Subject: Radio-steered gunnery target aircraft and its launching stand

Good morning,

We run anti-aircraft ranges for the training service and need a small pilotless aeroplane for the gunners to shoot at, with a stand to prepare it on. We use them up quickly: plan on 4,800 a year.

It must reach 225 km/h and fly at least 20 minutes at full speed. At that speed the operator must be able to pull as hard as the wing allows without breaking it. Assembled, keep it within 4 m span and 3.2 m length, so that it fits our sheds, and within 70 kg with fuel. Two people must be able to move aircraft and stand together over firm ground.

The ranges have no runway. Our catapult lets go at 100 km/h. Whatever carries the aircraft must also bolt to the catapult's car: four M8 bolts, the front pair 410 mm apart, the rear pair 110 mm, with 1,569 mm between the rows. We want to fly survivors again, so it may touch down at no more than 6.5 m/s. If the signal is lost, it must stop its engine and come down by itself.

Our transmitter works on 73 MHz. It sends four audio tones for steering, one at a time, and a fifth throughout the flight. Our stores hold 6 V accumulators, 135 V dry batteries and miniature valves, so please use those. Crews must be able to test the radio on the ground with no risk of the engine firing or the landing gear going off.

The ranges are on the coast, with rain and salt air. Crews patch holes overnight with hand tools, and must be able to take off each wing and each electrical unit without cutting a wire.

We understand that you have machining, sheet-metal, welding, plastics, woodworking and finishing shops, and outside suppliers for castings, forgings, springs, rubber, textiles, extrusions, gears and electrical goods.

Regards,
Range Equipment Office

## Design

**What the brief means in loads**

At 225 km/h the air pressure is 2.39 kPa. With 1.76 m² of wing and a greatest lift coefficient of 1.2, the wing stalls at 5.06 kN. That is 8.5 g on a 60.8 kg aircraft, and no pull can exceed it. The lowest flying speed is 225/√8.5 = 77 km/h, below the catapult's 100.

**Getting down, flying and steering**

1. **Parachute, not a skid.** A skid would touch at 77 km/h, with about 15 times the parachute's landing energy. A 7.3 m canopy brings 596 N down at √(2 × 596 / (1.225 × 0.75 × 41.9)) = 5.6 m/s.

2. **Strut-braced wing.** A cantilever would put 1,850 N m on the roots. With 86% of that on the 30 x 44 mm spruce front spar, it would see 164 MPa and break. One strut a side, whose pull enters the spar through five bolts, cuts the moment to about 485 N m. With the strut's push along the spar that leaves 0.86 × 485 N m / 9,680 mm³ + 7.8 kN / 1,320 mm² = 49 MPa. The strut pulls about 8 kN. Its 25 x 1.5 mm tube is pressed flat at the ends; beside the 9 mm bolt hole 88 mm² is left, so 92 MPa. A 1.5 mm plywood nose closes a tube with the spar against twist, and a 4 mm plywood panel between the spars stops the wing racking fore and aft.

3. **Rudder and elevator only.** Four tones allow two surfaces. The wing's 6 degree dihedral turns yaw into bank, so ailerons aren't needed.

**A body that crews can patch**

4. **V of three tubes under doped fabric.** A four-cornered box needs another long tube, about 1.2 kg over 2.2 m, and a second set of cross tubes. The V brings both struts and the launching hook to one keel and leaves a flat deck for hatches. Longerons and keel are 16 x 1.5 mm, posts and cross tubes 12 x 1.5, the rear spar's cross tube 14 x 2, diagonals 10 x 1.5, all S355 and welded. Over its tubes the V is 416 mm wide and 393 deep at its largest. Fabric is patched with cloth and dope; a stressed metal skin would need riveting.

**Power for 225 km/h**

5. **Flat-twin two-stroke.** 80 mm bore and 74 mm stroke give 744 cm³; 38 N m at 4,000 rpm is 16 kW. In a single, every 0.1 kg of piston would shake the airframe with about 650 N. Opposed pistons that fire together cancel this. The cylinders stand 32 mm apart along the shaft, so the outer crank webs carry counterweights against the rocking. Four rubber-cushioned bolts hold the engine.

6. **Propeller on the shaft.** The 816 mm maple propeller has 1,100 mm pitch: 73 m/s at 4,000 rpm against a flight speed of 62.5. It needs no gearbox. At 80% efficiency it gives 205 N at top speed.

7. **Tank just ahead of the front spar.** It holds 5.7 litres, or 4.3 kg. At an assumed 0.5 kg/kWh that lasts 32 minutes.

**Moving the surfaces and holding them there**

8. **Screw servos.** Each surface needs an estimated 6.5 N m against the air. A 23 mN m motor drives an M6 screw through 18 and 116 teeth and gives about 220 N at the ram. On a 45 mm horn that is 9 N m, even at the 15 degree ends. Speed is 16 degrees a second. A plain gear train would need current to hold the elevator; this screw's 3.4 degree lead locks by friction. Flanged ball bearings and two pillars take the thrust. Two extra switches return the rudder to neutral when its tone stops.

**A lost signal must end the flight**

9. **One relay for both jobs.** The fifth tone holds a relay that feeds the ignition and the door solenoid. When it drops, the engine stops and the hook leaves the door. Two springs of 1.2 N/mm, compressed 64 mm, lift the pack with about 155 N. The door is hinged at its rear, so the wind throws it open; rubber cords brake it.

10. **Ground tests.** A pin through hook and striker keeps the door shut without power. A separate switch keeps the ignition dead while the radio runs.

**Leaving the catapult**

11. **A cradle that unbolts from the stand.** Its four M8 points match the catapult's car. A bush on its pylon pushes an open hook under the keel. A 3 mm soft aluminium rivet, in double shear, holds the hook back against 400 N of static thrust and parts at about 850 N when the cradle stops.

**Wiring and hoses**

The battery leads run beside the tank to the master switch and the receiver. One loom runs under the parachute bin to the servo. Receiver, servo, engine, door solenoid, both switches and each wing's aerial have plugs. A 6 mm bore fuel hose runs from the tank's foot through a cock in the nose bulkhead to the carburettor's pump.

**Making 4,800 a year**

- Frame tubes: most are sawn, notched in jigs and welded; longerons, keel, cradle rails, front legs and tail frames are bent. S355 in the aircraft, S235 in the stand.
- Frame and hatch tabs, rear wing lugs and straps: blanked. There are 22 hatch tabs in each aircraft, which pays for a die.
- Trays, larger plates and plywood ribs: laser cut, so most of their holes need no tools of their own.
- Crankcase, covers, cylinders, heads and pistons: gravity die cast A356. Sand cores form the crankcase and cylinder passages; drafted walls let the dies open.
- Crankshaft and rods: drop forged 16MnCr5, case-hardened and ground.
- Spars: planed spruce. Covers: doped fabric.
- Bought: bearings, carburettor, ignition, valves, relays, motors, switches, batteries, parachute and fasteners.

**Assembly and service**

1. Weld the stand, cradle and truss.
2. Fit parachute bin, servo, latch and looms into the bare truss, then cover it.
3. Build and cover the wings and tail; bolt on struts and wings.
4. Lower tank, batteries and receiver through the open deck. They come out the same way.
5. Fit the tail and engine, pack the parachute, close the hatches and put in the safety pin.
6. Fit the propeller, set the aircraft on the cradle and fit a new shear rivet.

**Check against the brief**

- 4,800 a year: to be tested on the first production run.
- 225 km/h: to be tested; drag must not exceed 205 N.
- 20 minutes: to be tested; 32 estimated.
- Span and length: met, 3.49 m of the 4 m allowed and 2.82 m of 3.2 m.
- 70 kg: budget 60.8 kg; to be tested by weighing.
- Moved by two people: met. Together they weigh about 91 kg, and the front rolls on wheels. Lifting the rear feet against the weight's 400 N m (below) takes 400 N m / 1.6 m = 250 N, or 125 N each, about half the 25 kg that lifting guides allow one person. An engine run's 400 N would push it away, propeller first, and tip it over the wheels: 400 N × 1.24 m = 496 N m, against an estimated 596 N × 0.33 m + 294 N × 0.69 m = 400 N m from the weight. So each rear foot has four 17 mm holes for headed ground pegs. These must hold 400 N forward and, 1.6 m behind the wheels, about 60 N upward. Their length is to be tested in the ranges' ground at twice that, and no engine may run on the stand before.
- Catapult bolts: met. The 9 mm holes for M8 stand 410 mm apart in front and 110 mm at the rear, with 2,192 − 623 = 1,569 mm between the rows.
- Catapult speed: to be tested; about 77 km/h needed.
- Full pull at top speed: to be tested. The front spar's 49 MPa is under the 65 MPa or so that good spruce bears. The keel is estimated at 315 MPa against a yield of 355. The rear spars load their cross tube with 1.1 kN, acting 47 mm below it. At the other cross tubes' 12 x 1.5 mm that would give 447 MPa, before any relief from the wing's upward pull and the longerons, and the tube would yield. At 14 x 2 mm it sees 1.1 kN × 48 mm / 199 mm³ = 265 MPa, for about 80 g more. It stands 1 mm higher than the others, so its underside is level with theirs and the parts welded there need no cutting back.
- Touchdown: to be tested; 5.6 m/s estimated.
- Lost signal: the relay stops the engine and frees the door; to be tested at top speed, where the canopy's pull is in doubt (below).
- Safe ground test: the pin holds the door and the ignition switch keeps the engine dead, but the need isn't met while two of the receiver's plugs can be swapped (below).
- Given batteries and valves: met, with one 6 V accumulator, one 135 V dry battery and nine miniature valves.
- Given transmitter: the receiver is laid out for 73 MHz and five tones; its reception in flight is to be tested.
- Removal without cutting wires: met. A mix-up of plugs could bypass the ignition switch, so the door solenoid's has two poles, the ignition switch's four and the master switch's six, and none fits another socket. The master switch's must bear 15 A and 135 V: it takes the 6 V on two 10 A blades each way, and is rated at 250 V. The receiver's front and rear plugs, though, are the same eight-pole type. Swapped, they could feed the ignition past its switch or put 135 V on the servo's loom, so the front one and its socket need another key or number of poles.
- Overnight patching: to be tested with the crews' own cloth and dope.
- Salt air: to be tested. Paint, zinc and dope protect most of the exposed structure. Rust could jam the parachute door, so its hook, its striker and the solenoid's plunger are zinc plated and its roller bearing is stainless. The pin that joins hook and plunger is only blackened, with 0.2 mm of play, and must be stainless too.
- Rain: not shown. The deck is open at a 62 mm hole over the switches, one of which carries 135 V, at the battery vent, and at the slots for hook, riser and push rods. The hole needs a rubber boot, the vent a hood and the slots drip guards beneath them, and then the closed aircraft a spray test.

Three other weak spots remain. The brief doesn't give the catapult's acceleration. Without help from its stay, the pylon's foot takes 596 N × 187 mm / 614 mm³ = 181 MPa for each g, so pylon and stay must be sized for the catapult's true figure, hook and keel must be checked for it, and the cradle must be proved before launching. A canopy fully open at 225 km/h would pull 75 kN, while its ring and link are rated at 22 kN; drogue and slow filling must prevent that. If it fills over an assumed eight diameters, or 58 m, the pull peaks after 22 m, with 14% of its area open and 72% of the speed left: 75 kN × 0.14 × 0.72² = 5.4 kN. Should the drop test show more than ring, link and wires bear, the canopy needs a reefing line with timed cutters, and will open lower. The crankcase's thick lower corners may hold casting voids, so the first castings are sectioned and every case is leak-tested.

The model that follows has no pylon and stay sized for the catapult, no reefing line, no stainless hook pin, no rain boot, vent hood or drip guards and no distinct front plug on the receiver. Next:

1. Ask the range office for the catapult's acceleration.
2. Settle the canopy's opening with its maker, then drop-test it at top speed.
3. Size pylon and stay for the catapult, and prove the cradle.
4. Test the ground pegs at the ranges.
5. Order the hook pin in stainless steel.
6. Change the receiver's front plug and socket.
7. Draw the boot, hood and drip guards, and spray-test them.

All seven hold up its release.

design.py (build123d, millimetres) builds the pieces and their assembly, and ends with product, the parts list, where each made piece names the folder of its shop programs. Its other words: bodies: what moves as one, the first standing still; joins: how the copies of a body hold; joints: a tree, each at 0 in the pose drawn; stops: copies that meet at the end of a range; loops: pins that close a linkage; couples: gears, screws, belts and cables; springs: their two ends; cables: drawn only; order: each copy with the way it comes from, and how far; show: about six seconds of the product at work; bends: pressed aside as the other moves; yearly: how many are made in a year; spec: the ratings, loads, sizes and flows of such a product; drives: what moves each axis. Part 1 of 7:

FILE: design.py
"""X points to the port wing, Y aft from the propeller, Z up from the ground."""
import math
from collections import namedtuple
from functools import cache

from build123d import *


PORT, STARBOARD = 1, -1
SIDES = (PORT, STARBOARD)
X, Y, Z = Vector(1, 0, 0), Vector(0, 1, 0), Vector(0, 0, 1)
BASE = (Align.CENTER, Align.CENTER, Align.MIN)
TOP = (Align.CENTER, Align.CENTER, Align.MAX)
CLEAR = {3: 3.4, 4: 4.5, 5: 5.5, 6: 6.6, 8: 9, 12: 12.5}  # clearance holes
PITCH = {3: 0.5, 4: 0.7, 5: 0.8, 6: 1, 8: 1.25}
CLOTH = 0.5  # doped fabric
CLOTH_PUNCH = 5  # bolt holes in it

# Stand
STAND_FRONT, STAND_MIDDLE, STAND_REAR = 600, 1405, 2215
STAND_TOP, STAND_LOW = 697, 174
STAND_LEG_D, STAND_RAIL_D, STAND_CROSS_D, STAND_BRACE_D, STAND_WALL = 25, 24, 22, 20, 1.5
STAND_FRONT_HALF, STAND_REAR_HALF = 285, 134  # at the top rails
KNEE_X, KNEE_Z, FOOT_X = 462, 148, 449
JOINT_GAP = 26  # between tubes that land side by side
STUB = 15  # a tube runs on so far past its last joint
PIPE_BEND = 75
PAD, PEG_AT, PEG_HOLE_D = (100, 80, 3), (35, 26), 17  # four ground pegs hold each rear foot while the engine runs
WHEEL_D, WHEEL_W, WHEEL_HUB, AXLE_D = 150, 50, 60, 12
LEG_CORE = (21.8, 40)  # fills the leg where the axle clamps it

# Launching cradle
CRADLE_Z, CRADLE_FRONT_HALF, CRADLE_KNEE = 735, 293, (250, 1570)
BEAM_Y, BEAM_W, BEAM_H = 1530, 30, 40
STAY_CROSS_Y, PYRAMID_CROSS_Y = 1640, 2008
CRADLE_BOLT_X, CRADLE_BOLT_IN, CRADLE_LUG, SPACER_D = (205, 55), 23, (48, 46, 4), 22  # front and rear
APEX, APEX_PLATE = Vector(0, 2160, 965), (90, 100, 4)
RUNNER_Y, SADDLE_Y, SADDLE_X = (640, 1555), (825, 965), 284
VEE_Y, VEE_D = 885, 18
PYLON_TOP, PYLON_BRACE = 918, (215, 885)  # foot x and head z of the braces
GUSSET_T = 2
JAW_T, JAW_FOOT, JAW_W, JAW_H = 3, 18, 30, 41
LAUNCH_BUSH, LAUNCH_PLAY, LAUNCH_HOOK, SHEAR_RIVET = (8.2, 12, 4), 0.2, (26, 18, 16), (7, 12.5)  # the hook's front, rear and foot, and the rivet, from the bush

# Fuselage: a V of three tubes whose sides all lean alike
DECK_Z, LEAN = 1302, 0.53  # longeron centres; half width for each mm of depth
LONGERON_D, TRUSS_D, DIAGONAL_D, TRUSS_WALL, LONGERON_BEND = 16, 12, 10, 1.5, 50  # tube sizes
REAR_CROSS = (14, 2)  # the rear spar's cross tube, which the wings' rear lugs bend
MOUNT_Y, NOSE_KINK_Y, BULKHEAD_Y, SHOULDER_Y = 290, 372, 385, 670
NOSE_HALF, NOSE_CORNER_Z, NOSE_KEEL_Z = 76, 1190, 1120
BELLY_Y, DOOR_FRONT_Y, DOOR_REAR_Y, STERN_Y = 830, 1280, 1876, 2555
KEEL_Z = (942, 925, 1040, 1237)  # at those four stations
STERN_DECK_Z, STERN_POST_D, STERN_POST_WALL, STERN_POST_Z, SOCKET_OD = 1260, 20, 4.9, (1224, 1272), 16
BULKHEAD_T, BULKHEAD_RIM = 1.5, 4
POST_Y = {"tank": (745, 880), "wing": (914, 914), "radio": (1250, 1250), "launch": (1530, 1530), "chute": (1844, 1844), "servo": (2092, 2092)}  # head, foot
CROSS_Y = {"tank": 688, "front spar": 894.5, "rear spar": 1148.5, "door": 1294, "hinge": 1862, "servo": 2075}
TAB, TAB_HOLE, TAB_WALL = (20, 30, 4), 16, 28  # frame tab; its screw and a tray's wall from the cross tube's centre
HATCH_TAB, HATCH_SCREW_IN, HINGE_SCREW_Y = (16, 20, 4), 18, 1891
HATCH_T, HATCH_ROLL, HATCH_END_Y, SEAM = 0.8, 10, 2250, 0.3
HATCH_SCREW_Y = {"nose": (420, 640), "equipment": (770, 1050, 1200), "strip": (1380, 1505, 1630), "servo": (HINGE_SCREW_Y, 1965, 2200)}
SWITCH_AT, SWITCH_HOLE_D, SWITCH_PITCH = (96, 1122), 62, 26
EYE_Y, EYE_WIRE, EYE_W, EYE_H, EYE_SUNK = (725, 955, 1245), 6, 20, 20, 1
RING_AT, RING_D, RING_WIRE = (0, 1005), 38, 8
RISER_X, RISER_W = -60, 25
LINK_AT, LINK, LINK_WIRE, BRIDLE_D, BRIDLE_SLEEVE = (-18, 1125), (40, 32), 6, 3, (8, 22)
VENT_AT, VENT = (92, 605), (80, 8)
LUG_T, ROOT_BOLT_X, LAUNCH_BOLT_Z = 3, 150, 942
STRUT_APEX_Z, STRUT_BOLT_X, STRUT_EAR, FORK_PLAY = 973, 52, 24, 0.2  # the struts' lines meet over the keel; their bolts stand outside the fabric
IGNITION_AT, COCK_Z = (-58, 1272), 1155  # ignition socket and fuel cock in the bulkhead
LOOM_GROMMET, LOOM_AT = (10, 14), (100, 1276)  # bore and hole, in the spar bridge

# Wing
SPAN, CHORD, DIHEDRAL = 3493, 505, 6
WING_ORIGIN = Vector(0, 815, 1255)  # where the leading edges would meet
AEROFOIL = [(CHORD, -26), (215, 28), (70, 35), (0, 10), (0, -13), (55, -30), (230, -39), (CHORD, -31)]  # corners, set at 3 degrees
AEROFOIL_R = [1300, 250, 14, 14, 220, 3000]
NOSE_PLY, NOSE_PLY_END = 1.5, (122, 108)  # above, below
FILLER_W, FILLER_AT, FILLED_BAYS = 12, (111, 101), 6  # above, below
TRAILING_EDGE, TENON = 470, (8, 4)  # each rib ends in a groove of the strip
FRONT_SPAR, REAR_SPAR = (102, 0, 30, 44), (350, -16, 24, 24)  # chord station, height, width, depth
RIB_T, RIB_COUNT, FIRST_RIB, RIB_PITCH, SPAR_ROOT = 4, 10, 234, 168, 218
RIB_HOLES = [(48, 2, 28), (150, -2, 38), (200, -5, 36), (250, -9, 32), (297, -12, 24), (390, -20, 14)]
DRAG_BAY, DRAG_Z, DRAG_HOLE_D, DRAG_CORNER = 1, -12, 100, 2  # bay, height, lightening hole and corners of the drag panel
DRAG_TENONS = [(RIB_HOLES[2][0], 31), (RIB_HOLES[4][0], 23.5)]  # chord station and width
# At 225 km/h the wing stalls at 8.5 g. Its front joints then carry 8.5 kN; five M6 bolts bear 10.5 kN in the spruce.
STRAP_W, STRAP_T, ROOT_GAP = (32, 22), (5, LUG_T), 13  # front and rear strap
ROOT_STRAP_BOLTS = (range(255, 424, 42), range(255, 376, 60))  # front and rear
STRUT_STATION, STRUT_DROP = 715, 58
STRUT_STRAP_W, STRUT_STRAP_BOLTS, STRUT_SLOT = 28, range(880, 1057, 44), (742, 868)  # the strut's line runs through the bolts
STRUT_D, STRUT_WALL, STRUT_FLAT, STRUT_EDGE = 25, 1.5, (36, 36), 13

# Tail
TAIL_D, TAIL_RIB_D, TAIL_WALL, TAIL_CORNER, TAIL_SEAM, RIB_GAP, BUTT_GAP = 10, 8, 1, 20, 2, 0.2, 1
KNUCKLE_D, KNUCKLE_OFFSET, KNUCKLE_L, KNUCKLE_PLAY, HINGE_WIRE = 9, 0.5, 20, 0.6, 4
WIRE_PIN, WIRE_STUB = (1.5, 8), 3  # a cross pin keeps each wire in its first knuckle
FIN_FRONT, FIN_TOP, FIN_R, FIN_ROOT_Z, FIN_FOOT_Z = 2272, 1757, 225, (1308, 1282), (1252, 1244)
FIN_RIB_Z, FIN_BOLT_Z, FIN_BRACE_Z = (1400, 1510), 1294, 1450
RUDDER_REAR, RUDDER_R, RUDDER_LOW_Z, RUDDER_RIB_Z = 2805, 195, (1278, 1345), 1530
RUDDER_KNUCKLE_Z, RUDDER_HORN_Z = (1385, 1715), 1306
TAILPLANE_Z, TAILPLANE_REAR, TAILPLANE_TIP, TAILPLANE_R = 1254, 2567, 535, 185
TAILPLANE_ROOT_X, TAILPLANE_STUB, TAIL_BRACE_X = (80, 44), 14, 228
JOINER_D, JOINER_L, JOINER_PIN, JOINER_PIN_X = 7.5, 400, (3, 10), (120, 185)
ELEVATOR_CHORD, ELEVATOR_R, ELEVATOR_RIB_X, ELEVATOR_KNUCKLE_X = 125, 90, (110, 330), (100, 490)
ELEVATOR_DROOP, THROW = 13, 15
HORN_L, HORN_W, ELEVATOR_HORN_X = 45, 18, -32
BRACE_W, BRACE_T, BRACE_FOOT, BOSS_D = 11, 3, 16, 14
ROD_D, ROD_FLAT, ROD_EDGE, ROD_BEND, PIN_HOLE, PIN_PLAY = 6, 30, 7, 12, 4.2, 0.2

# Engine, about its crank axis
CRANK_Z, BORE, STROKE, ROD_L = 1238, 80, 74, 130  # bore, stroke and rod
GASKET_SHEET, GASKET, HEAD_GASKET = 0.5, 0.42, 0.5  # as cut and as squeezed
CASE_Y, CASE_HALF, CASE_R, CHAMBER_R, SPIGOT_R, SPIGOT_L = 208, 64 - GASKET, 73, 67, 68, 6
CASE_FLANGE, CASE_FLANGE_R, CASE_BOLT, DRAFT = 18, 46, 53, 2
CASE_THREAD, DECK_THREAD, CARB_THREAD, DECK_BORE = 14, 13, 13, (84.3, 26)
STAGGER, DECK_X, DECK_HALF, DECK_TOP, DECK_R = 16, 76, 48, 60, 13
CARB_PAD_Z, CARB_PAD_D, CARB_BOLT_X, INLET_D, PULSE_AT, PULSE_D = 82, 76, 29, 34, (18, 13), 3
STUD, STUD_D, STUD_HOLE, STUD_L, STUD_SUNK = 36, 8, 8.5, 162, 12
LINER_D, LINER_SKIRT, COLLAR_D, COLLAR_RECESS, COLLAR_T = 84, 8, 90, 90.2, 3
COLLAR_PROUD, LINER_PEG = 0.04, (2, 5)  # the head clamps the collar, and a peg in its rim keeps the ports in line
BARREL_D, BARREL_L, BARREL_FLANGE = 92, 131, 10
FIN_D, FIN_T, FIN_PITCH, FIRST_FIN, FIN_COUNT = 118, 3, 9, 79, 5
TRANSFER_W, TRANSFER_OUT, TRANSFER_END = 44, 54, 70
STACK_AT, STACK_W, STACK_H, STACK_END, STACK_WALL = 66, (84, 116), 28, 88, 4
# Pairs of ports: level, width, height. The exhaust is open for 146 degrees, the transfer for 118.
EXHAUST_PORT, TRANSFER_PORT, PORT_BRIDGE, PORT_R = (66.5, 24, 17), (60.5, 20, 14), 4, 6
HEAD_D, HEAD_T, HEAD_H, HEAD_FIN_T, HEAD_FIN_PITCH, HEAD_FINS, DOME_H = 114, 9, 27, 4.8, 9, 12, 14
PLUG_THREAD, PLUG_PITCH, PLUG_BOSS_D, PLUG_L, SCREW_SEAT_D = 14, 1.25, 30, 58, 18
PISTON_D, CROWN, SKIRT, PISTON_WALL, PISTON_BOSS_D, PISTON_GAP = 79.8, 37, 35, 4, 30, 22
LAND_D, SKIRT_TOP_D = 79.4, 79.7  # with the crown at 280 C and the liner at 180 C the lands keep 0.29 of play, the skirt 0.1
RING_Z, RING_T, RING_GROOVE, RING_DEPTH, RING_PEG = (24, 30), 1.5, 1.6, 3, (1.5, 6)
DEFLECTOR_R, DEFLECTOR_ARC, DEFLECTOR_W, DEFLECTOR_H = 20, 120, 7, 12
WRIST_D, SMALL_END, BIG_END, CRANKPIN_D, CRANKPIN_L = 18, 22, 30, 24, 18
ROD_W, ROD_BOLT, CAP_T, NEEDLE_W, WRIST_L = 17.4, 20, 9, 17, 66
ROD_DOWEL, OIL_HOLE, OIL_GROOVE = (7, 6), 3, (2, 0.5)  # hollow dowels round the cap screws; the small end's oil ways
CIRCLIP_D, CIRCLIP_T, CIRCLIP_GROOVE = 19, 1, 1.1  # DIN 472, bore 18
# Interference of outer rings and seals, inner rings, small ends and liners. Covers and barrels are shrunk on warm:
# the bearings (clearance C4) stay tight to 115 C, the liners to 235 C.
SEAT_GRIP, JOURNAL_GRIP, EYE_GRIP, LINER_GRIP = 0.05, 0.01, 0.07, 0.2
WEB_T, WEB_R, WEB_END_R, JOURNAL_D, SHOULDER_RING = 16, 24, 17, 25 + JOURNAL_GRIP, 32
COUNTERWEIGHT_R, COUNTERWEIGHT_FLARE, COUNTERWEIGHT_CORNER = 83, 70, 6  # the rim is struck about the crank pin
SEAL_LAND, PIN_FILLET, JOURNAL_FILLET, END_FLOAT = 24.95, 1.5, 1, 0.3  # the bearings slide over the lands to their seats
HUB_TAPER, HUB_FRONT, NUT_THREAD, NUT_PITCH = 10, 16, 16, 1.5  # a cone of 1 in 10 carries the firing peaks of 220 N m
MAIN_BEARING, NOSE_BEARING, NOSE_SEAL, REAR_SEAL = (25, 52, 15), (25, 47, 12), (25, 47, 7), (25, 40, 7)  # 6205, 6005, lip seals
MAIN_Y, NOSE_Y, CRANK_ENDS, CAM_D = (150, 251), 78, (-9, 298), 12
COVER_T, NOSE_D, EAR, EAR_D, CUSHION = 8, 58, (50, 80), 30, (28, 10)
CUSHION_SPIGOT, MOUNT_SLEEVE, MOUNT_WASHER_T = 20, (14, 2.5), 3  # the bolts tighten on sleeves, and only rubber touches the mount
DRAIN_Y, DRAIN_THREAD, DRAIN_SUNK = -10, 5, 1.3  # crankcase drain, from the case's middle
MOUNT_T, MOUNT_HOLE_D, CHEEK_HOLE_D = 3, 84, 52
BREAKER, BREAKER_SCREW_X = (50, 22), 33
COIL_D, COIL_Y, COIL_Z, COIL_SCREW = 50, (268, 403), 138, (14, 86)
REED_T, CARB_FLANGE_T, CARB_H = 6, 8, 72
PROP_ANGLE, PROP_Y, PROP_T, PROP_BORE, PROP_HOLE = 41, 34, 56, 36.2, 8.2
# radius, chord, thickness, blade angle, fullness (0.55 is an ellipse, 1 nearly a rectangle)
BLADE = [(0, 104, 60, 0, 0.98), (34, 97, 60, 0, 0.95), (68, 76, 46, 22, 0.75), (102, 66, 29, 44, 0.6), (136, 70, 21, 43, 0.55), (170, 76, 17, 41, 0.55), (204, 83, 15, 38, 0.55),
         (238, 88, 13, 35, 0.55), (272, 86, 11, 32, 0.55), (306, 79, 10, 30, 0.55), (340, 68, 8, 28, 0.55), (374, 51, 6.5, 26, 0.55), (395, 36, 5, 25, 0.55), (408, 18, 4, 24, 0.55)]
CAMBER, BLADE_SHANK = 0.35, (68, 136)  # of the thickness, outboard of the shank. Pitch 1100: 16 kW at 4000 rpm give 205 N at 225 km/h
HUB_D, HUB_SLEEVE, HUB_FLANGE_T, FACEPLATE_T, HUB_BOLT_R, HUB_BOLTS = 90, 36, 9, 4, 33, 6
KEY, KEY_Y, KEY_FLOOR = (6, 6, 36), 44, 7.5

# Tank, batteries and receiver
TANK_D, TANK_END, TANK_Z, TANK_T, TANK_R, TANK_FLANGE = 200, 8.5, 1190, 0.8, 16, 9
NECK_D, NECK_HOLE, NECK_THREAD, NECK_PITCH, NECK_L, NECK_AT = 26, 26.1, 20, 1.5, 27, 48
FILLER_COLLAR, CAP_D, CAP_H = (NECK_D, 32), 36, 5  # the neck stands through the deck, so the tank is filled and vented outside
HANGER_T, HANGER_TAB_X, HANGER_WEB, HANGER_WING = 1.5, 122, (70, 66), (88, 15)  # half widths and depths of the web
TRAY_T, BEND_R = 1.5, 2
BATTERY_TRAY_W, BATTERY_FLOOR_Z, BATTERY, BATTERY_Y, BATTERY_TAB_X = 96, 1168, (96, 108, 92), (484, 600), 34
RADIO_TRAY_W, RADIO_FLOOR_Z, RADIO_TAB_X = 130, 1144, 45
CHASSIS, CHASSIS_T, BOBBIN, BOBBIN_AT = (136, 182, 22), 1.2, (20, 30), (48, 78)
RADIO_COLUMNS, RADIO_ROWS = (-48, -17, 15, 46), (-54, -27, 0, 27, 54)
VALVE_D, SOCKET_D, CAN_LEAD, BUSH_DROP, RELAY, FILTER, AERIAL_COIL = 19, 16, 7, 3, (26, 22, 42), (24, 46), (20, 56)
TAG_BOARD, TAG_PITCH, TAG_SPAN, TAG_PAIRS, TAG_SCREW_X, TAG_DROP = (130, 17, 2.5), 7, 13, 16, 60, 13
RESISTOR, CAPACITOR, CHOKE, LEAD_D = (4, 9), (6, 10), (5, 10), 0.8
LOOM_SOCKET, LOOM_FLANGE, LOOM_PLUG, LOOM_SCREW_X, LOOM_SOCKET_Y = (32, 16, 12), (52, 20, 1), (34, 18, 26), 22, 78.5  # Jones 300 series, eight poles
AERIAL_PLUG, AERIAL_JACK = (6, 14), (3, 8, 4)  # the jacks' bore, depth and offset
SWITCH_BODY, UNIT_PLUG, UNIT_BLADES = (18, 28, 22), (18, 20), (10, 5)  # width and height of the plugs on both switches and the solenoid, and of their blades
MASTER_PLUG_L, IGNITION_PLUG_L, SOLENOID_PLUG_L = 28, 22, 16  # six, four and two poles, so that none fits another's socket

# Parachute
DOOR_HALF, DOOR_T, DOOR_LAP, DOOR_FLANGE, DOOR_OPEN = (139, 128), 1.2, 8, 20, 125
FLANGE_ENDS, CORD_HOLE = (36, 40), (4, 10, 12)  # the check cords' holes: size, and place on the flange
CHECK_CORD_L, SHOCK_CORD_AT = 760, Vector(115, 1500, 1292)  # each check cord has a shock cord in it, which is stowed on the bin's rim
SHOCK_CORD_D, SHOCK_CORD_L = 13, 250  # braided rubber, 445 N at 50 % and 945 N at 100 % stretch
HINGE_L, HINGE_KNUCKLES, HINGE_LEAF, HINGE_D, HINGE_RIVET_X, HINGE_RIVET_Y = 250, 11, 18, 5, (-90, -30, 30, 90), 12
STRIKER_T, STRIKER_L, ROLLER, ROLLER_Y = 2, 50, (4, 13, 5), 1276  # the roller is a 624 bearing
BEARER, BEARER_RIVET_X, BEARER_RIVET_Y, STRIKER_RIVET = (256, 16, 10, 2), (-115, -25, 25, 115), 1311, (7, 1292)
BIN_FLOOR_Z, BIN_HALF, BIN_TOP_Z, BIN_TAB_X = 1150, 46, 1286, 70
CLIP_X, CLIP_Y, LOOM_D = 30, (-210, 0, 210), 7
EJECTOR, EJECTOR_T, EJECTOR_Z, EJECTOR_LIFT, EJECTOR_STUD_Y = (84, 470, 24), 1.5, 26, 40, 150
SPRING_D, SPRING_WIRE, SPRING_COILS, SPRING_FREE = 30, 2, 6, 90
HOOK_PIVOT_Z, HOOK_TAIL, HOOK_T, HOOK_W, HOOK_OVERLAP, HOOK_JOURNAL, HOOK_PIN = 1286, 26, 3, 8, 4, 7, (3, 8)  # below the deck
THUMB, SAFETY_PIN = (68, 27, 5), (4, 11)  # the hook's thumb piece: reach, level and depth
LATCH_STROKE, SOLENOID, SOLENOID_Y, LATCH_PLATE_T = 8, (26, 48, 26), 1232, 4

# Servo, about its rams' level at its front wall
SERVO_ORIGIN, SERVO_L, SERVO_W, SERVO_FLOOR, SERVO_T, SERVO_LID_Z = Vector(0, 1890, 1260), 120, 104, -45, 1.5, 25
CHANNEL_X, SERVO_TAB_X, MID_WALL_Y, LID_T, PILLAR_D, PILLAR_Z = 26, 30, 20.5, 1, 8, 17
MODULE, PINION_TEETH, GEAR_TEETH, GEAR_W, GEAR_HUB, GEAR_SHOULDER = 0.4, 18, 116, 7, (14, 15.8), (9, 0.5)
MOTOR_D, MOTOR_L, MOTOR_SHAFT, MOTOR_SCREW_X = 28, 40, 3, 10
SCREW_D, SCREW_Y = 6, (-4, 27, 64)  # lead screw: start, thread, end
SERVO_BEARING, BEARING_FLANGE = (SCREW_D, 19, 6), (22, 1.5)  # F626
RAM, RAM_FRONT, RAM_L, RAM_THREAD, RAM_EYE_Y, TRIP_Y = 12, 42, 118, 36, (142, 152), 90
RAM_GUIDES = (RAM + 0.05, RAM + 0.3)  # rudder and elevator. The rudder's is broached, so that its screw can't roll the trip pin off a centring leaf
LIMIT_SWITCH, LIMIT_SCREW, SWITCH_THREAD, LEAF_T, LEAF_OUT, LEAF_PRESS = (20, 8, 26), 6, 8, 0.4, 3.4, 0.8
SKID, SKID_RAMP, SKID_SHIFT = (-1.3, 1.7, 11.3), 1.3, 4.5  # a centring leaf from neutral: its ramp's foot, its crest, its end
LOOM_Z = -10


# ---------------------------------------------------------------- layout

# A straight tube from a to b, notched to the tubes and holes in "on" and sawn to the planes (point, inward normal) in "flats".
# "blunt" keeps its ends so far short of a and b, where it meets a tube of its own size.
Tube = namedtuple("Tube", "a b d wall on flats blunt", defaults=(0, (), (), 0))


def sin(degrees):
    return math.sin(math.radians(degrees))


def cos(degrees):
    return math.cos(math.radians(degrees))


def handed(thing, side=STARBOARD):
    """A point, or a tube with all that it meets, on that side of the centre line."""
    if isinstance(thing, Vector):
        return Vector(side * thing.X, thing.Y, thing.Z)
    if isinstance(thing, Tube):
        return thing._replace(**{key: handed(getattr(thing, key), side) for key in ("a", "b", "on", "flats")})
    return tuple(handed(item, side) for item in thing)


def on_line(a, b, x=None, y=None, z=None):
    way, value = next((way, value) for way, value in ((X, x), (Y, y), (Z, z)) if value is not None)
    return a + (b - a) * ((value - a.dot(way)) / (b - a).dot(way))


def at(tube, **where):
    return on_line(tube.a, tube.b, **where)


def heading(tube):
    return (tube.b - tube.a).normalized()


def hole(point, way, d):
    return Tube(point, point + way, d)


def across(point, d, wall, *on):
    """A cross tube from a point on the port side to its twin, notched to what it meets on both sides."""
    return Tube(point, handed(point), d, wall, (*on, *handed(on)))


def seat(tube):
    """Where a tube stands: X along it, and the first thing that it meets in its XY plane."""
    lean = heading(tube.on[0]) if tube.on else X if abs(heading(tube).Z) > 0.999 else Z
    return Plane(tube.a, x_dir=heading(tube), z_dir=heading(tube).cross(lean)).location


def facing(point, way, x_dir=None):
    return Plane(point, x_dir=x_dir, z_dir=way).location


def run_at(points, y, d):
    """The straight run of a bent tube that passes the station y."""
    return next(Tube(a, b, d) for a, b in zip(points, points[1:]) if y <= b.Y or b is points[-1])


# Stand
FRONT_LEG = Tube(Vector(STAND_FRONT_HALF, STAND_FRONT, STAND_TOP), Vector(KNEE_X, STAND_FRONT, KNEE_Z), STAND_LEG_D)
FRONT_LEG_PATH = [at(FRONT_LEG, z=STAND_TOP + STUB), FRONT_LEG.b, Vector(KNEE_X, STAND_FRONT, WHEEL_D / 2 - 20)]
AXLE = Vector(KNEE_X, STAND_FRONT, WHEEL_D / 2)
FOOT = Vector(FOOT_X, STAND_REAR, PAD[2])
REAR_LEG = Tube(on_line(FOOT, Vector(STAND_REAR_HALF, STAND_REAR, STAND_TOP), z=STAND_TOP + STUB), FOOT, STAND_LEG_D, STAND_WALL, flats=((FOOT, Z),))
TOP_RAIL, LOW_RAIL = (Tube(at(FRONT_LEG, z=z), at(REAR_LEG, z=z), STAND_RAIL_D, STAND_WALL, (FRONT_LEG, REAR_LEG)) for z in (STAND_TOP, STAND_LOW))
STAND_POST, FRONT_DIAGONAL, REAR_DIAGONAL = (
    Tube(at(TOP_RAIL, y=top), at(LOW_RAIL, y=low), STAND_CROSS_D, STAND_WALL, (TOP_RAIL, LOW_RAIL))
    for top, low in ((STAND_MIDDLE, STAND_MIDDLE), (STAND_MIDDLE - JOINT_GAP, STAND_FRONT + JOINT_GAP), (STAND_MIDDLE + JOINT_GAP, STAND_REAR - JOINT_GAP)))
FRONT_TOP_CROSS = across(TOP_RAIL.a, STAND_CROSS_D, STAND_WALL, FRONT_LEG, TOP_RAIL)
REAR_TOP_CROSS = across(TOP_RAIL.b, STAND_CROSS_D, STAND_WALL, REAR_LEG, TOP_RAIL)
FRONT_LOW_CROSS = across(LOW_RAIL.a, STAND_CROSS_D, STAND_WALL, FRONT_LEG, LOW_RAIL)
REAR_LOW_CROSS = across(LOW_RAIL.b, STAND_CROSS_D, STAND_WALL, REAR_LEG, LOW_RAIL)
MIDDLE_CROSS = across(STAND_POST.a, STAND_BRACE_D, STAND_WALL, TOP_RAIL, STAND_POST)
FRONT_BRACE = Tube(TOP_RAIL.a - X * 19, at(FRONT_LOW_CROSS, x=11), STAND_BRACE_D, STAND_WALL, (FRONT_TOP_CROSS, FRONT_LOW_CROSS))
REAR_BRACE = Tube(handed(TOP_RAIL.b - X * 19), LOW_RAIL.b - X * 30, STAND_BRACE_D, STAND_WALL, (REAR_TOP_CROSS, REAR_LOW_CROSS))

# Cradle
CRADLE_CORNERS = [Vector(CRADLE_FRONT_HALF, STAND_FRONT, CRADLE_Z), Vector(*CRADLE_KNEE, CRADLE_Z), Vector(STAND_REAR_HALF, STAND_REAR, CRADLE_Z)]
CRADLE_FORE, CRADLE_AFT = (Tube(a, b, STAND_LEG_D) for a, b in zip(CRADLE_CORNERS, CRADLE_CORNERS[1:]))
CRADLE_PATH = [at(CRADLE_FORE, y=STAND_FRONT - STUB), CRADLE_FORE.b, at(CRADLE_AFT, y=STAND_REAR + STUB)]
CRADLE_FRONT_CROSS = across(CRADLE_FORE.a, STAND_RAIL_D, STAND_WALL, CRADLE_FORE)
CRADLE_REAR_CROSS = across(CRADLE_AFT.b, STAND_RAIL_D, STAND_WALL, CRADLE_AFT)
STAY_CROSS, PYRAMID_CROSS = (across(at(CRADLE_AFT, y=y), STAND_CROSS_D, STAND_WALL, CRADLE_AFT) for y in (STAY_CROSS_Y, PYRAMID_CROSS_Y))
RUNNER = Tube(*(at(CRADLE_FORE, y=y) + Z * (STAND_LEG_D + STAND_CROSS_D) / 2 for y in RUNNER_Y), STAND_CROSS_D, STAND_WALL)
BEAM = across(at(CRADLE_FORE, y=BEAM_Y), BEAM_W, STAND_WALL, CRADLE_FORE, RUNNER)._replace(blunt=3)
BEAM_FACE, BEAM_TOP = Vector(0, BEAM_Y - BEAM_W / 2, CRADLE_Z), Vector(0, BEAM_Y, CRADLE_Z + BEAM_H / 2)
SPINE = Tube(Vector(0, STAND_FRONT, CRADLE_Z), BEAM_FACE, STAND_CROSS_D, STAND_WALL, (CRADLE_FRONT_CROSS,))
SPACER_FOOT = STAND_TOP + STAND_CROSS_D / 2 + CRADLE_LUG[2]
SPACER_L = CRADLE_Z - STAND_RAIL_D / 2 - CRADLE_LUG[2] - SPACER_FOOT
PYRAMID_FRONT, PYRAMID_REAR = (Tube(at(CRADLE_AFT, y=y), APEX + Vector(24, reach, 0), STAND_BRACE_D, STAND_WALL, (CRADLE_AFT,), ((APEX, -Z),))
                               for y, reach in ((PYRAMID_CROSS_Y + JOINT_GAP, -22), (STAND_REAR - JOINT_GAP, 22)))
PYLON = Tube(BEAM_TOP, Vector(0, BEAM_Y, PYLON_TOP), STAND_LEG_D, STAND_WALL)
PYLON_SIDE = Tube(at(PYLON, z=PYLON_BRACE[1]), BEAM_TOP + X * PYLON_BRACE[0], STAND_BRACE_D, STAND_WALL, (PYLON,), ((BEAM_TOP, Z),))
PYLON_STAY = Tube(at(PYLON, z=PYLON_TOP - 6), at(STAY_CROSS, x=0), VEE_D, STAND_WALL, (PYLON, STAY_CROSS))

# Fuselage
KEEL = [Vector(0, BULKHEAD_Y, NOSE_KEEL_Z), *(Vector(0, y, z) for y, z in zip((BELLY_Y, DOOR_FRONT_Y, DOOR_REAR_Y, STERN_Y), KEEL_Z))]
DECK_EDGE = [Vector(LEAN * (z - keel.Z), keel.Y, z) for keel, z in zip((on_line(*KEEL[1:3], y=SHOULDER_Y), *KEEL[2:]), (DECK_Z, DECK_Z, DECK_Z, STERN_DECK_Z))]
LONGERON = [Vector(NOSE_HALF, MOUNT_Y + MOUNT_T, DECK_Z), Vector(NOSE_HALF, NOSE_KINK_Y, DECK_Z), *DECK_EDGE]
KEEL_PATH = [on_line(*KEEL[:2], y=BULKHEAD_Y - 6), *KEEL[1:]]
HULL_FRONT, HULL_REAR = BULKHEAD_Y + BULKHEAD_T, STERN_Y - STERN_POST_D / 2 - 1
DECK_UNDER = DECK_Z + LONGERON_D / 2
DECK_TOP_Z = DECK_UNDER + HATCH_T


def longeron(y):
    return run_at(LONGERON, y, LONGERON_D)


def keel(y):
    return run_at(KEEL, y, LONGERON_D)


def edge_at(y):
    return at(longeron(y), y=y)


def keel_at(y):
    return at(keel(y), y=y)


def deck_plane(y):
    """The plane of both longerons' centres at the station y."""
    return Plane((0, y, edge_at(y).Z), x_dir=X, z_dir=X.cross(heading(longeron(y + 1))))


def diagonal(top_y, post, height):
    return Tube(edge_at(top_y), at(POSTS[post], z=POSTS[post].b.Z + height), DIAGONAL_D, TRUSS_WALL, (longeron(top_y), POSTS[post]))


def twin(tube):
    """The starboard one of two tubes that meet on the keel: it is notched to the port one too."""
    return handed(tube)._replace(on=(*handed(tube.on), tube))


POSTS = {name: Tube(edge_at(head), keel_at(foot), TRUSS_D, TRUSS_WALL, (longeron(head), keel(foot))) for name, (head, foot) in POST_Y.items()}
CROSSES = {name: across(edge_at(y), TRUSS_D, TRUSS_WALL, longeron(y)) for name, y in CROSS_Y.items()}
# The thicker one stands higher, so that its underside is level with the others'
CROSSES["rear spar"] = across(edge_at(CROSS_Y["rear spar"]) + Z * (REAR_CROSS[0] - TRUSS_D) / 2, *REAR_CROSS, longeron(CROSS_Y["rear spar"]))._replace(blunt=4.5)
DIAGONALS = {"radio": diagonal(1112, "wing", 70), "door": diagonal(1322, "launch", 55), "chute": diagonal(1812, "launch", 85),
             "servo": diagonal(1902, "servo", 55), "tail": diagonal(2245, "servo", 80)}
NOSE_CORNER = Vector(edge_at(HULL_FRONT).X, HULL_FRONT, NOSE_CORNER_Z)
CHEEK_TUBE = Tube(edge_at(SHOULDER_Y - 30), NOSE_CORNER + Vector(-4, 0, 13), TRUSS_D, TRUSS_WALL, (longeron(SHOULDER_Y),), ((NOSE_CORNER, Y),))
CHIN_TUBE = Tube(keel_at(BELLY_Y - 25), NOSE_CORNER + Vector(-8, 0, -7), TRUSS_D, TRUSS_WALL, (keel(BELLY_Y),), ((NOSE_CORNER, Y),))
STERN_POST = Tube(*(Vector(0, STERN_Y, z) for z in STERN_POST_Z), STERN_POST_D)
TAIL_BULKHEAD_Y = FIN_FRONT + SOCKET_OD / 2
TAILPLANE_FRONT = TAIL_BULKHEAD_Y + BULKHEAD_T + JOINER_D / 2
FIN_BOLT = hole(Vector(0, FIN_FRONT, FIN_BOLT_Z), Y, CLEAR[4])  # fore and aft, where a side load doesn't stress the tube
FIN_SOCKET = Tube(Vector(0, FIN_FRONT, TAILPLANE_Z - 4), Vector(0, FIN_FRONT, FIN_BOLT_Z + 6), SOCKET_OD, (SOCKET_OD - TAIL_D - 0.2) / 2, (FIN_BOLT,))
TAB_Z = DECK_Z - TRUSS_D / 2  # trays hang from here
BULKHEAD_TAB_Y = HULL_FRONT + TRUSS_D / 2

# Wing
TIP = FIRST_RIB + (RIB_COUNT - 1) * RIB_PITCH + RIB_T / 2  # the tip plate's inner face
RIB_STATIONS = [FIRST_RIB - RIB_T] + [FIRST_RIB + k * RIB_PITCH for k in range(RIB_COUNT)]  # the root rib is double
BAY_STATIONS = [FIRST_RIB + (k + 0.5) * RIB_PITCH for k in range(FILLED_BAYS)]
DRAG_RIB = sum(station < BAY_STATIONS[DRAG_BAY] for station in RIB_STATIONS)  # the rib outboard of the drag panel
FRONT_STRAP_Y, REAR_STRAP_Y = (spar[0] - spar[2] / 2 - t for spar, t in zip((FRONT_SPAR, REAR_SPAR), STRAP_T))


def wing(side):
    """A panel's frame: the origin on its leading edge, X along the spars."""
    return Pos(WING_ORIGIN) * Rot(0, -side * DIHEDRAL, 0)


def on_wing(side, station, chord, height):
    return (wing(side) * Pos(side * station, chord, height)).position


AERIAL_Y, AERIAL_Z = WING_ORIGIN.Y + RIB_HOLES[1][0], 1276
ROOT_STATION = ROOT_BOLT_X / cos(DIHEDRAL)
STRUT_Y = WING_ORIGIN.Y + FRONT_STRAP_Y + STRAP_T[0] + STRUT_WALL  # both struts lie in one plane, between two lugs
STRUT_LUG_Y = (STRUT_Y - STRUT_WALL - FORK_PLAY - LUG_T, STRUT_Y + STRUT_WALL)
STRUT_APEX, STRUT_HEAD = Vector(0, STRUT_Y, STRUT_APEX_Z), on_wing(PORT, STRUT_STATION, STRUT_Y - WING_ORIGIN.Y, -STRUT_DROP)
STRUTS = {side: handed(Tube(on_line(STRUT_APEX, STRUT_HEAD, x=STRUT_BOLT_X), STRUT_HEAD, STRUT_D), side) for side in SIDES}
STRUT_L = (STRUTS[PORT].b - STRUTS[PORT].a).length

# The cradle's side frames, on whose saddles the struts lie
STRUT_UNDER = heading(STRUTS[PORT]).cross(heading(RUNNER)).normalized() * -(STRUT_D + STAND_LEG_D) / 2
SADDLE = Tube(*(at(hole(at(STRUTS[PORT], x=SADDLE_X) + STRUT_UNDER, heading(RUNNER), 0), y=y) for y in SADDLE_Y), STAND_LEG_D, STAND_WALL)
CRADLE_LEG, CRADLE_STAY = (Tube(at(RUNNER, y=low), at(SADDLE, y=top), STAND_BRACE_D, STAND_WALL, (RUNNER, SADDLE))
                           for low, top in ((RUNNER_Y[0] + STUB, VEE_Y - 23), (RUNNER_Y[1] - STUB, VEE_Y + 16)))
VEES = {side: handed(Tube(at(SPINE, y=VEE_Y + side * 10), at(SADDLE, y=VEE_Y), VEE_D, STAND_WALL, (SPINE, SADDLE)), side) for side in SIDES}

# Tail: each frame is drawn flat, the elevator's from its hinge line
HINGE_GAP = (TAIL_D + KNUCKLE_D) / 2 + KNUCKLE_OFFSET
TAIL_SKIN = TAIL_D / 2 + CLOTH
RUDDER_HINGE, ELEVATOR_HINGE = Vector(0, STERN_Y + HINGE_GAP, 0), Vector(0, TAILPLANE_REAR + HINGE_GAP, TAILPLANE_Z)
UPRIGHT = Plane.YZ.location  # a flat frame's x aft, its y up
ELEVATOR = Pos(ELEVATOR_HINGE) * Rot(-ELEVATOR_DROOP, 0, 0)
RUDDER_SPAR_Y = STERN_Y + 2 * HINGE_GAP
FIN_PATH = [Vector(*p) for p in ((FIN_FRONT, FIN_FOOT_Z[0]), (FIN_FRONT, FIN_TOP), (STERN_Y, FIN_TOP), (STERN_Y, FIN_FOOT_Z[1]))]
# The ends of a closed frame meet at a rib, whose weld runs on round the butt and closes the ring
RUDDER_PATH = [Vector(*p) for p in ((RUDDER_REAR, RUDDER_RIB_Z - BUTT_GAP / 2), (RUDDER_REAR, RUDDER_LOW_Z[1]), (RUDDER_SPAR_Y, RUDDER_LOW_Z[0]), (RUDDER_SPAR_Y, FIN_TOP),
                                    (RUDDER_REAR, FIN_TOP), (RUDDER_REAR, RUDDER_RIB_Z + BUTT_GAP / 2))]
TAILPLANE_PATH = [Vector(*p) for p in ((TAILPLANE_ROOT_X[0] - TAILPLANE_STUB, TAILPLANE_FRONT), (TAILPLANE_TIP, TAILPLANE_FRONT), (TAILPLANE_TIP, TAILPLANE_REAR), (TAILPLANE_ROOT_X[1] - TAILPLANE_STUB, TAILPLANE_REAR))]
ELEVATOR_REAR = HINGE_GAP + ELEVATOR_CHORD
ELEVATOR_PATH = [Vector(*p) for p in ((ELEVATOR_RIB_X[0] - BUTT_GAP / 2, ELEVATOR_REAR), (-TAILPLANE_TIP, ELEVATOR_REAR), (-TAILPLANE_TIP, HINGE_GAP), (TAILPLANE_TIP, HINGE_GAP),
                                      (TAILPLANE_TIP, ELEVATOR_REAR), (ELEVATOR_RIB_X[0] + BUTT_GAP / 2, ELEVATOR_REAR))]
FIN_RADII, TAILPLANE_RADII = [FIN_R, TAIL_CORNER], [TAILPLANE_R, TAIL_CORNER]
RUDDER_RADII, ELEVATOR_RADII = [RUDDER_R, TAIL_CORNER, TAIL_CORNER, RUDDER_R], [ELEVATOR_R, TAIL_CORNER, TAIL_CORNER, ELEVATOR_R]
BOSS_OFFSET = (TAIL_D + BOSS_D) / 2
BRACE_Y = STERN_Y - BOSS_OFFSET
BRACE_BOLT, FIN_BRACE_BOLT = Vector(TAIL_BRACE_X, BRACE_Y), Vector(BRACE_Y, FIN_BRACE_Z)


def tail_rib(a, b, way, d=TAIL_RIB_D, gap=0):
    ends = tuple(hole(point, way, TAIL_D + 2 * gap) for point in (a, b))
    return Tube(a, b, d, TAIL_WALL, ends, blunt=2 * (d == TAIL_D))


FIN_ROOT = tail_rib(Vector(FIN_FRONT, FIN_ROOT_Z[0]), Vector(STERN_Y, FIN_ROOT_Z[1]), Y, TAIL_D)
FIN_RIBS = [tail_rib(Vector(FIN_FRONT, z), Vector(STERN_Y, z), Y) for z in FIN_RIB_Z]
RUDDER_RIB = tail_rib(Vector(RUDDER_SPAR_Y, RUDDER_RIB_Z), Vector(RUDDER_REAR, RUDDER_RIB_Z), Y, gap=RIB_GAP)
TAILPLANE_ROOT = tail_rib(Vector(TAILPLANE_ROOT_X[0], TAILPLANE_FRONT), Vector(TAILPLANE_ROOT_X[1], TAILPLANE_REAR), X, TAIL_D)
TAILPLANE_RIB = tail_rib(*(Vector(TAIL_BRACE_X - BOSS_OFFSET, y) for y in (TAILPLANE_FRONT, TAILPLANE_REAR)), X, TAIL_D)
ELEVATOR_RIBS = [tail_rib(Vector(side * x, HINGE_GAP), Vector(side * x, ELEVATOR_REAR), X, gap=RIB_GAP) for side in SIDES for x in ELEVATOR_RIB_X]
KNUCKLE_STEP = KNUCKLE_L + KNUCKLE_PLAY
# A hinge wire's head stands at its surface's tip: where it is, and where the first and the last knuckle are
HINGE_RUNS = {"rudder": (FIN_TOP + TAIL_D / 2 + 1, *RUDDER_KNUCKLE_Z[::-1]), "elevator": (TAILPLANE_TIP + TAIL_D, ELEVATOR_KNUCKLE_X[1], -ELEVATOR_KNUCKLE_X[1])}
HINGE_WIRE_L = {name: head - last + KNUCKLE_L / 2 + WIRE_STUB for name, (head, _, last) in HINGE_RUNS.items()}
WIRE_PIN_AT = {name: head - near for name, (head, near, _) in HINGE_RUNS.items()}
JOINER_PINS = [Vector(x, y) for y in (TAILPLANE_FRONT, TAILPLANE_REAR) for x in JOINER_PIN_X]


def tailplane(side):
    return Pos(0, 0, TAILPLANE_Z) * Rot(0, 90 - 90 * side, 0)


def root_frame(rib):
    """A cover's own frame: X along the root rib."""
    return Plane(rib.a, x_dir=heading(rib), z_dir=Z).location


# Servo rams and push rods
SERVO = Pos(SERVO_ORIGIN)
MOTOR_Z = -MODULE * (PINION_TEETH + GEAR_TEETH) / 2
ROD_FLAT_T = 0.4 * ROD_D
RAM_TRAVEL = HORN_L * sin(THROW)
RUDDER_EYES = [SERVO_ORIGIN + Vector(CHANNEL_X, RAM_EYE_Y[0], RAM / 2 + PIN_PLAY + ROD_FLAT_T / 2), Vector(HORN_L, RUDDER_SPAR_Y, RUDDER_HORN_Z - PIN_PLAY - ROD_FLAT_T / 2)]
RUDDER_WAY = Vector((RUDDER_EYES[1] - RUDDER_EYES[0]).X, (RUDDER_EYES[1] - RUDDER_EYES[0]).Y).normalized()
RUDDER_ROD_PATH = [RUDDER_EYES[0] - RUDDER_WAY * ROD_EDGE, RUDDER_EYES[0] + RUDDER_WAY * 45, RUDDER_EYES[1] - RUDDER_WAY * 45, RUDDER_EYES[1] + RUDDER_WAY * ROD_EDGE]
ELEVATOR_ROD_X = ELEVATOR_HORN_X - PIN_PLAY - ROD_FLAT_T / 2
ELEVATOR_PIN = (ELEVATOR * Pos(ELEVATOR_ROD_X, HINGE_GAP, HORN_L)).position
RAM_SHIFT = {PORT: 0, STARBOARD: ELEVATOR_PIN.Y - ELEVATOR_HINGE.Y - HINGE_GAP}
ELEVATOR_ROD = Tube(SERVO_ORIGIN + Vector(ELEVATOR_ROD_X, RAM_EYE_Y[1] + RAM_SHIFT[STARBOARD], 0), ELEVATOR_PIN, ROD_D)
SERVO_TAB_Z = CROSSES["servo"].a.Z - TRUSS_D / 2

# Engine
THROW_R = STROKE / 2
CASE_FRONT, CASE_REAR = CASE_Y - CASE_HALF - GASKET, CASE_Y + CASE_HALF + GASKET
CYLINDER_Y = {side: CASE_Y - side * STAGGER for side in SIDES}
CASE_BOLTS = [(a * CASE_BOLT, b * CASE_BOLT) for a in SIDES for b in SIDES]
STUDS = [(a * STUD, b * STUD) for a in SIDES for b in SIDES]
EARS = [(a * EAR[0], b * EAR[1]) for a in SIDES for b in SIDES]
HUB_HOLES = [(HUB_BOLT_R * cos(a), HUB_BOLT_R * sin(a)) for a in range(0, 360, 360 // HUB_BOLTS)]
PROP_FRONT, PROP_REAR = PROP_Y - PROP_T / 2, PROP_Y + PROP_T / 2
HUB_REAR, CONE_END = NOSE_Y - 2, NOSE_Y - 1


def cone_d(y):
    return SEAL_LAND - (CONE_END - y) / HUB_TAPER


def on_crank(y, way=-Y):
    """A frame on the crank axis, its y upward."""
    return facing((0, y, CRANK_Z), way, Z.cross(way))


def on_cylinder(side, x):
    """A frame on a cylinder's axis: z outward, y upward."""
    return facing((side * x, CYLINDER_Y[side], CRANK_Z), X * side, Y * side)


def on_propeller(y):
    return on_crank(y) * Rot(0, 0, 90 + PROP_ANGLE)


# Equipment
TANK_Y = (CROSS_Y["tank"] + TANK_END, CROSS_Y["front spar"] - TANK_END)
TANK_MIDDLE, TANK_HALF = sum(TANK_Y) / 2, (TANK_Y[1] - TANK_Y[0]) / 2
TANK_HALVES = [facing((0, TANK_MIDDLE, TANK_Z), -Y, Z), facing((0, TANK_MIDDLE, TANK_Z), Y, -Z)]
NECKS = [half * facing((TANK_D / 2 - 4, 0, NECK_AT), X, Y) for half in TANK_HALVES]
FILLER = Vector(0, NECKS[0].position.Y, DECK_UNDER)
RADIO_Y = (CROSS_Y["front spar"] + CROSS_Y["rear spar"]) / 2
RADIO = Pos(0, RADIO_Y, RADIO_FLOOR_Z + BOBBIN[1] + CHASSIS_T)  # the chassis' top
BOBBINS = [(a * BOBBIN_AT[0], b * BOBBIN_AT[1]) for a in SIDES for b in SIDES]
RELAYS, FILTERS = ([(x, y) for y in RADIO_ROWS] for x in RADIO_COLUMNS[:2])
*VALVES, AERIAL_AT = [(x, y) for x in RADIO_COLUMNS[2:] for y in RADIO_ROWS]
LOOM_SOCKETS = [(0, side * LOOM_SOCKET_Y) for side in SIDES]
BIN_Y = (CROSS_Y["door"] + CROSS_Y["hinge"]) / 2
BIN_L = CROSS_Y["hinge"] - CROSS_Y["door"] - 2 * TAB_WALL
EJECTOR_STUDS = [Vector(0, BIN_Y + way * EJECTOR_STUD_Y, BIN_FLOOR_Z) for way in SIDES]
DOOR_HINGE = Vector(0, DOOR_REAR_Y, DECK_TOP_Z + DOOR_T + 1 + HINGE_D / 2)
DOOR_EDGE_Y = DOOR_FRONT_Y - DOOR_LAP
ROLLER_AT = Vector(0, ROLLER_Y, DECK_TOP_Z + DOOR_T + STRIKER_T + 1 + ROLLER[1] / 2)
HOOK_PIVOT = Vector(0, ROLLER_Y, HOOK_PIVOT_Z)  # plumb under the roller, so that the door's pull neither opens nor jams the hook
HOOK_THROAT = ROLLER[1] / 2 + 1.5
SAFETY_AT = ROLLER_AT - Y * (HOOK_THROAT + HOOK_W - 2)  # on the ground a pin ties the hook to the door's striker
LATCH_PIN = HOOK_PIVOT - Vector(0, LATCH_STROKE / 2, HOOK_TAIL)
LATCH_PLATE_X = SOLENOID[2] / 2
# frame tabs: x, the cross tube's y, which way they point, and the level of their top
TABS = [(side * x, y, way, TAB_Z) for x, y, way in (
    (BATTERY_TAB_X, BULKHEAD_TAB_Y, 1), (BATTERY_TAB_X, CROSS_Y["tank"], -1), (HANGER_TAB_X, CROSS_Y["tank"], 1), (HANGER_TAB_X, CROSS_Y["front spar"], -1),
    (RADIO_TAB_X, CROSS_Y["front spar"], 1), (RADIO_TAB_X, CROSS_Y["rear spar"], -1), (BIN_TAB_X, CROSS_Y["door"], 1), (BIN_TAB_X, CROSS_Y["hinge"], -1),
    (SERVO_TAB_X, CROSS_Y["hinge"], 1)) for side in SIDES] + [(0, CROSS_Y["servo"], -1, SERVO_TAB_Z)]
BRIDGE_TAB_X = [x for x, y, _, _ in TABS if y == CROSS_Y["front spar"]]
HATCH_STATIONS = [y for stations in HATCH_SCREW_Y.values() for y in stations]

def hatch_tab(y, side):
    """A frame under a hatch screw, its y toward the longeron."""
    up = deck_plane(y).z_dir
    out = heading(longeron(y)).cross(up)
    return Plane(handed(edge_at(y) + up * LONGERON_D / 2 - out * HATCH_SCREW_IN, side), x_dir=handed(out, side).cross(up), z_dir=up).location


def eye(y, side):
    return facing(handed(edge_at(y), side), Z, handed(heading(longeron(y)), side))


# ---------------------------------------------------------------- shared features

def notches(tube):
    """What is cut from a tube, in its own frame: (a point on the cutter's axis, its direction, its diameter)."""
    own = Plane(seat(tube))
    cuts = []
    for mate in tube.on:
        point = own.to_local_coords(mate.a)
        way = own.to_local_coords(mate.a + heading(mate)) - point
        flat = Vector(0, way.Y, way.Z)
        cuts.append((point - way * (point.dot(flat) / flat.dot(flat)), way, mate.d))
    return cuts


def saw_cuts(tube):
    own = Plane(seat(tube))
    return [(own.to_local_coords(point), own.to_local_coords(point + normal) - own.to_local_coords(point)) for point, normal in tube.flats]


def notched(tube, box=None):
    length = (tube.b - tube.a).length + (2 * tube.d if tube.flats else 0)
    with BuildPart() as piece:
        with BuildSketch(Plane.YZ.offset(tube.blunt)):
            if box:
                RectangleRounded(*box, 2 * tube.wall)
                RectangleRounded(box[0] - 2 * tube.wall, box[1] - 2 * tube.wall, tube.wall, mode=Mode.SUBTRACT)
            else:
                Circle(tube.d / 2)
                Circle(tube.d / 2 - tube.wall, mode=Mode.SUBTRACT)
        extrude(amount=length - 2 * tube.blunt)
        for point, normal in saw_cuts(tube):
            split(bisect_by=Plane(point, z_dir=normal))
        for point, way, d in notches(tube):
            with Locations(facing(point, way)):
                Cylinder(d / 2, 12 * tube.d, mode=Mode.SUBTRACT)
    return piece.part


def bent(points, radius, d, wall=0, holes=()):
    """A tube or rod along a line with rounded corners, about the line's first point. holes: (mouth, direction, diameter, depth)."""
    start = points[0]
    with BuildPart() as piece:
        with BuildLine() as line:
            FilletPolyline(*(point - start for point in points), radius=radius)
        with BuildSketch(Plane((0, 0, 0), z_dir=points[1] - start)):
            Circle(d / 2)
            if wall:
                Circle(d / 2 - wall, mode=Mode.SUBTRACT)
        sweep(path=line.wire())
        for mouth, way, size, depth in holes:
            with Locations(facing(mouth - start, way)):
                Cylinder(size / 2, depth, align=BASE, mode=Mode.SUBTRACT)
    return piece.part


def through(point, way, d, reach=16):
    return point - way * reach, way, d, 2 * reach


def flat_end(d, wall, length, bolt, edge):
    """A tube's or rod's end pressed flat, from x = 0, as far as where it is round again."""
    thick, wide = (2 * wall, math.pi * (d - wall) / 2 + wall) if wall else (0.4 * d, 1.96 * d)
    with BuildPart() as end:
        with BuildSketch(Plane.YZ.offset(length)) as flat:
            RectangleRounded(wide, thick, 0.2)
        with BuildSketch(Plane.YZ.offset(length + 1.2 * d)):
            RectangleRounded(d - 0.2, d - 0.2, d / 2 - 0.2)
        loft(ruled=True)
        extrude(flat.sketch, amount=-length)
        if wall:
            with BuildSketch(Plane.YZ.offset(length + 0.3)):
                RectangleRounded(wide - 2 * wall, 0.2, 0.05)
            with BuildSketch(Plane.YZ.offset(length + 1.2 * d)):
                RectangleRounded(d - 2 * wall + 0.2, d - 2 * wall + 0.2, d / 2 - wall + 0.05)
            loft(ruled=True, mode=Mode.SUBTRACT)
        with Locations((edge, 0, 0)):
            Cylinder(bolt / 2, d, mode=Mode.SUBTRACT)
    return end.part


def flat_ended(points, d, wall, flats, bolt, edge):
    """A rod or tube in the XZ plane with both ends pressed flat and drilled."""
    ways = [(points[1] - points[0]).normalized(), (points[-2] - points[-1]).normalized()]
    ends = [end + way * (flat + 1.2 * d) for end, way, flat in zip((points[0], points[-1]), ways, flats)]
    with BuildPart() as piece:
        with BuildLine() as line:
            FilletPolyline(ends[0], *points[1:-1], ends[1], radius=ROD_BEND) if points[1:-1] else Line(*ends)
        with BuildSketch(Plane(ends[0], z_dir=ways[0])):
            Circle(d / 2)
            if wall:
                Circle(d / 2 - wall, mode=Mode.SUBTRACT)
        sweep(path=line.wire())
        for end, way, flat in zip((points[0], points[-1]), ways, flats):
            with Locations(facing(end, Z, way)):
                add(flat_end(d, wall, flat, bolt, edge))
    return piece.part


def beside(points, distance):
    """An open line of corners moved to its left."""
    points = [Vector(point) for point in points]
    lefts = [Z.cross(b - a).normalized() for a, b in zip(points, points[1:])]
    return [point + (a + b) * (distance / (1 + a.dot(b))) for point, a, b in zip(points, [lefts[0], *lefts], [*lefts, lefts[-1]])]


def folded(points, t, r=BEND_R):
    """The section of a bent sheet: one face runs through the corners, the metal lies to its left, r is the inside radius."""
    near, far = beside(points, 0), beside(points, t)
    left = [(b - a).cross(c - b).Z > 0 for a, b, c in zip(near, near[1:], near[2:])]
    with BuildSketch(mode=Mode.PRIVATE) as section:
        with BuildLine():
            FilletPolyline(*near, radius=[r + t * turn for turn in left])
            FilletPolyline(*far, radius=[r + t * (not turn) for turn in left])
            Line(near[0], far[0])
            Line(near[-1], far[-1])
        make_face()
    return section.sketch


def drill(points, d, depth=1000, plane=Plane.XY):
    """Holes square to a plane, at points on it: through, or so deep each way."""
    with Locations(*(plane.location * Pos(*point) for point in points)):
        Cylinder(d / 2, 2 * depth, mode=Mode.SUBTRACT)


def turned(*profile):
    """A solid of revolution about Z, from (diameter, z) corners."""
    with BuildPart(mode=Mode.PRIVATE) as piece:
        with BuildSketch(Plane.XZ):
            with BuildLine():
                Polyline(*((d / 2, z) for d, z in profile), close=True)
            make_face()
        revolve(axis=Axis.Z)
    return piece.part


def ring(bore, outside, width):
    return turned((bore, 0), (outside, 0), (outside, width), (bore, width))


def plate(size, holes=(), d=0, r=3, centre=(0, 0)):
    """A flat rounded plate whose top is z = 0."""
    with BuildPart() as piece:
        with BuildSketch():
            with Locations(centre):
                RectangleRounded(*size[:2], r)
        extrude(amount=-size[2])
        if holes:
            drill(holes, d)
    return piece.part


# ---------------------------------------------------------------- standard parts

HEXAGON = {3: (5.5, 2, 2.4), 4: (7, 2.8, 3.2), 5: (8, 3.5, 4.7), 6: (10, 4, 5.2), 8: (13, 5.3, 6.8), 12: (18, 7.5, 10.8), 16: (24, 10, 14.8)}  # across flats, head, nut


def hexagon(d, height):
    flats = HEXAGON[d][0]
    edge = flats * 0.06
    with BuildPart(mode=Mode.PRIVATE) as head:
        with BuildSketch():
            RegularPolygon(flats / 2, 6, major_radius=False)
        extrude(amount=height)
        add(turned((0, 0), (flats - 0.1, 0), (flats * 1.17, edge), (flats * 1.17, height - edge), (flats - 0.1, height), (0, height)), mode=Mode.INTERSECT)
    return head.part


def shank(d, length):
    tip = min(0.12 * d, 0.6)
    return turned((0, 0), (d, 0), (d, tip - length), (d - 2 * tip, -length), (0, -length))


@cache
def hex_bolt(d, length):
    with BuildPart() as bolt:
        add(hexagon(d, HEXAGON[d][1]))
        add(shank(d, length))
    return bolt.part


@cache
def cap_screw(d, length):
    head, key = {5: (8.5, 4), 6: (10, 5)}[d]
    with BuildPart() as screw:
        add(turned((0, 0), (head, 0), (head, 0.9 * d), (0.9 * head, d), (0, d)))
        add(shank(d, length))
        with BuildSketch(Plane.XY.offset(d)):
            RegularPolygon(key / 2, 6, major_radius=False)
        extrude(amount=-0.55 * d, mode=Mode.SUBTRACT)
    return screw.part


@cache
def pan_screw(d, length):
    head, high = {3: (5.6, 2.4), 4: (8, 3.1), 5: (9.5, 3.7)}[d]
    with BuildPart() as screw:
        add(turned((0, 0), (head, 0), (head, 0.45 * high), (0.6 * head, high), (0, high)))
        add(shank(d, length))
        with BuildSketch(Plane.XY.offset(high)):
            Rectangle(0.5 * head, 0.2 * d)
            Rectangle(0.2 * d, 0.5 * head)
        extrude(amount=-0.55 * high, mode=Mode.SUBTRACT)
    return screw.part
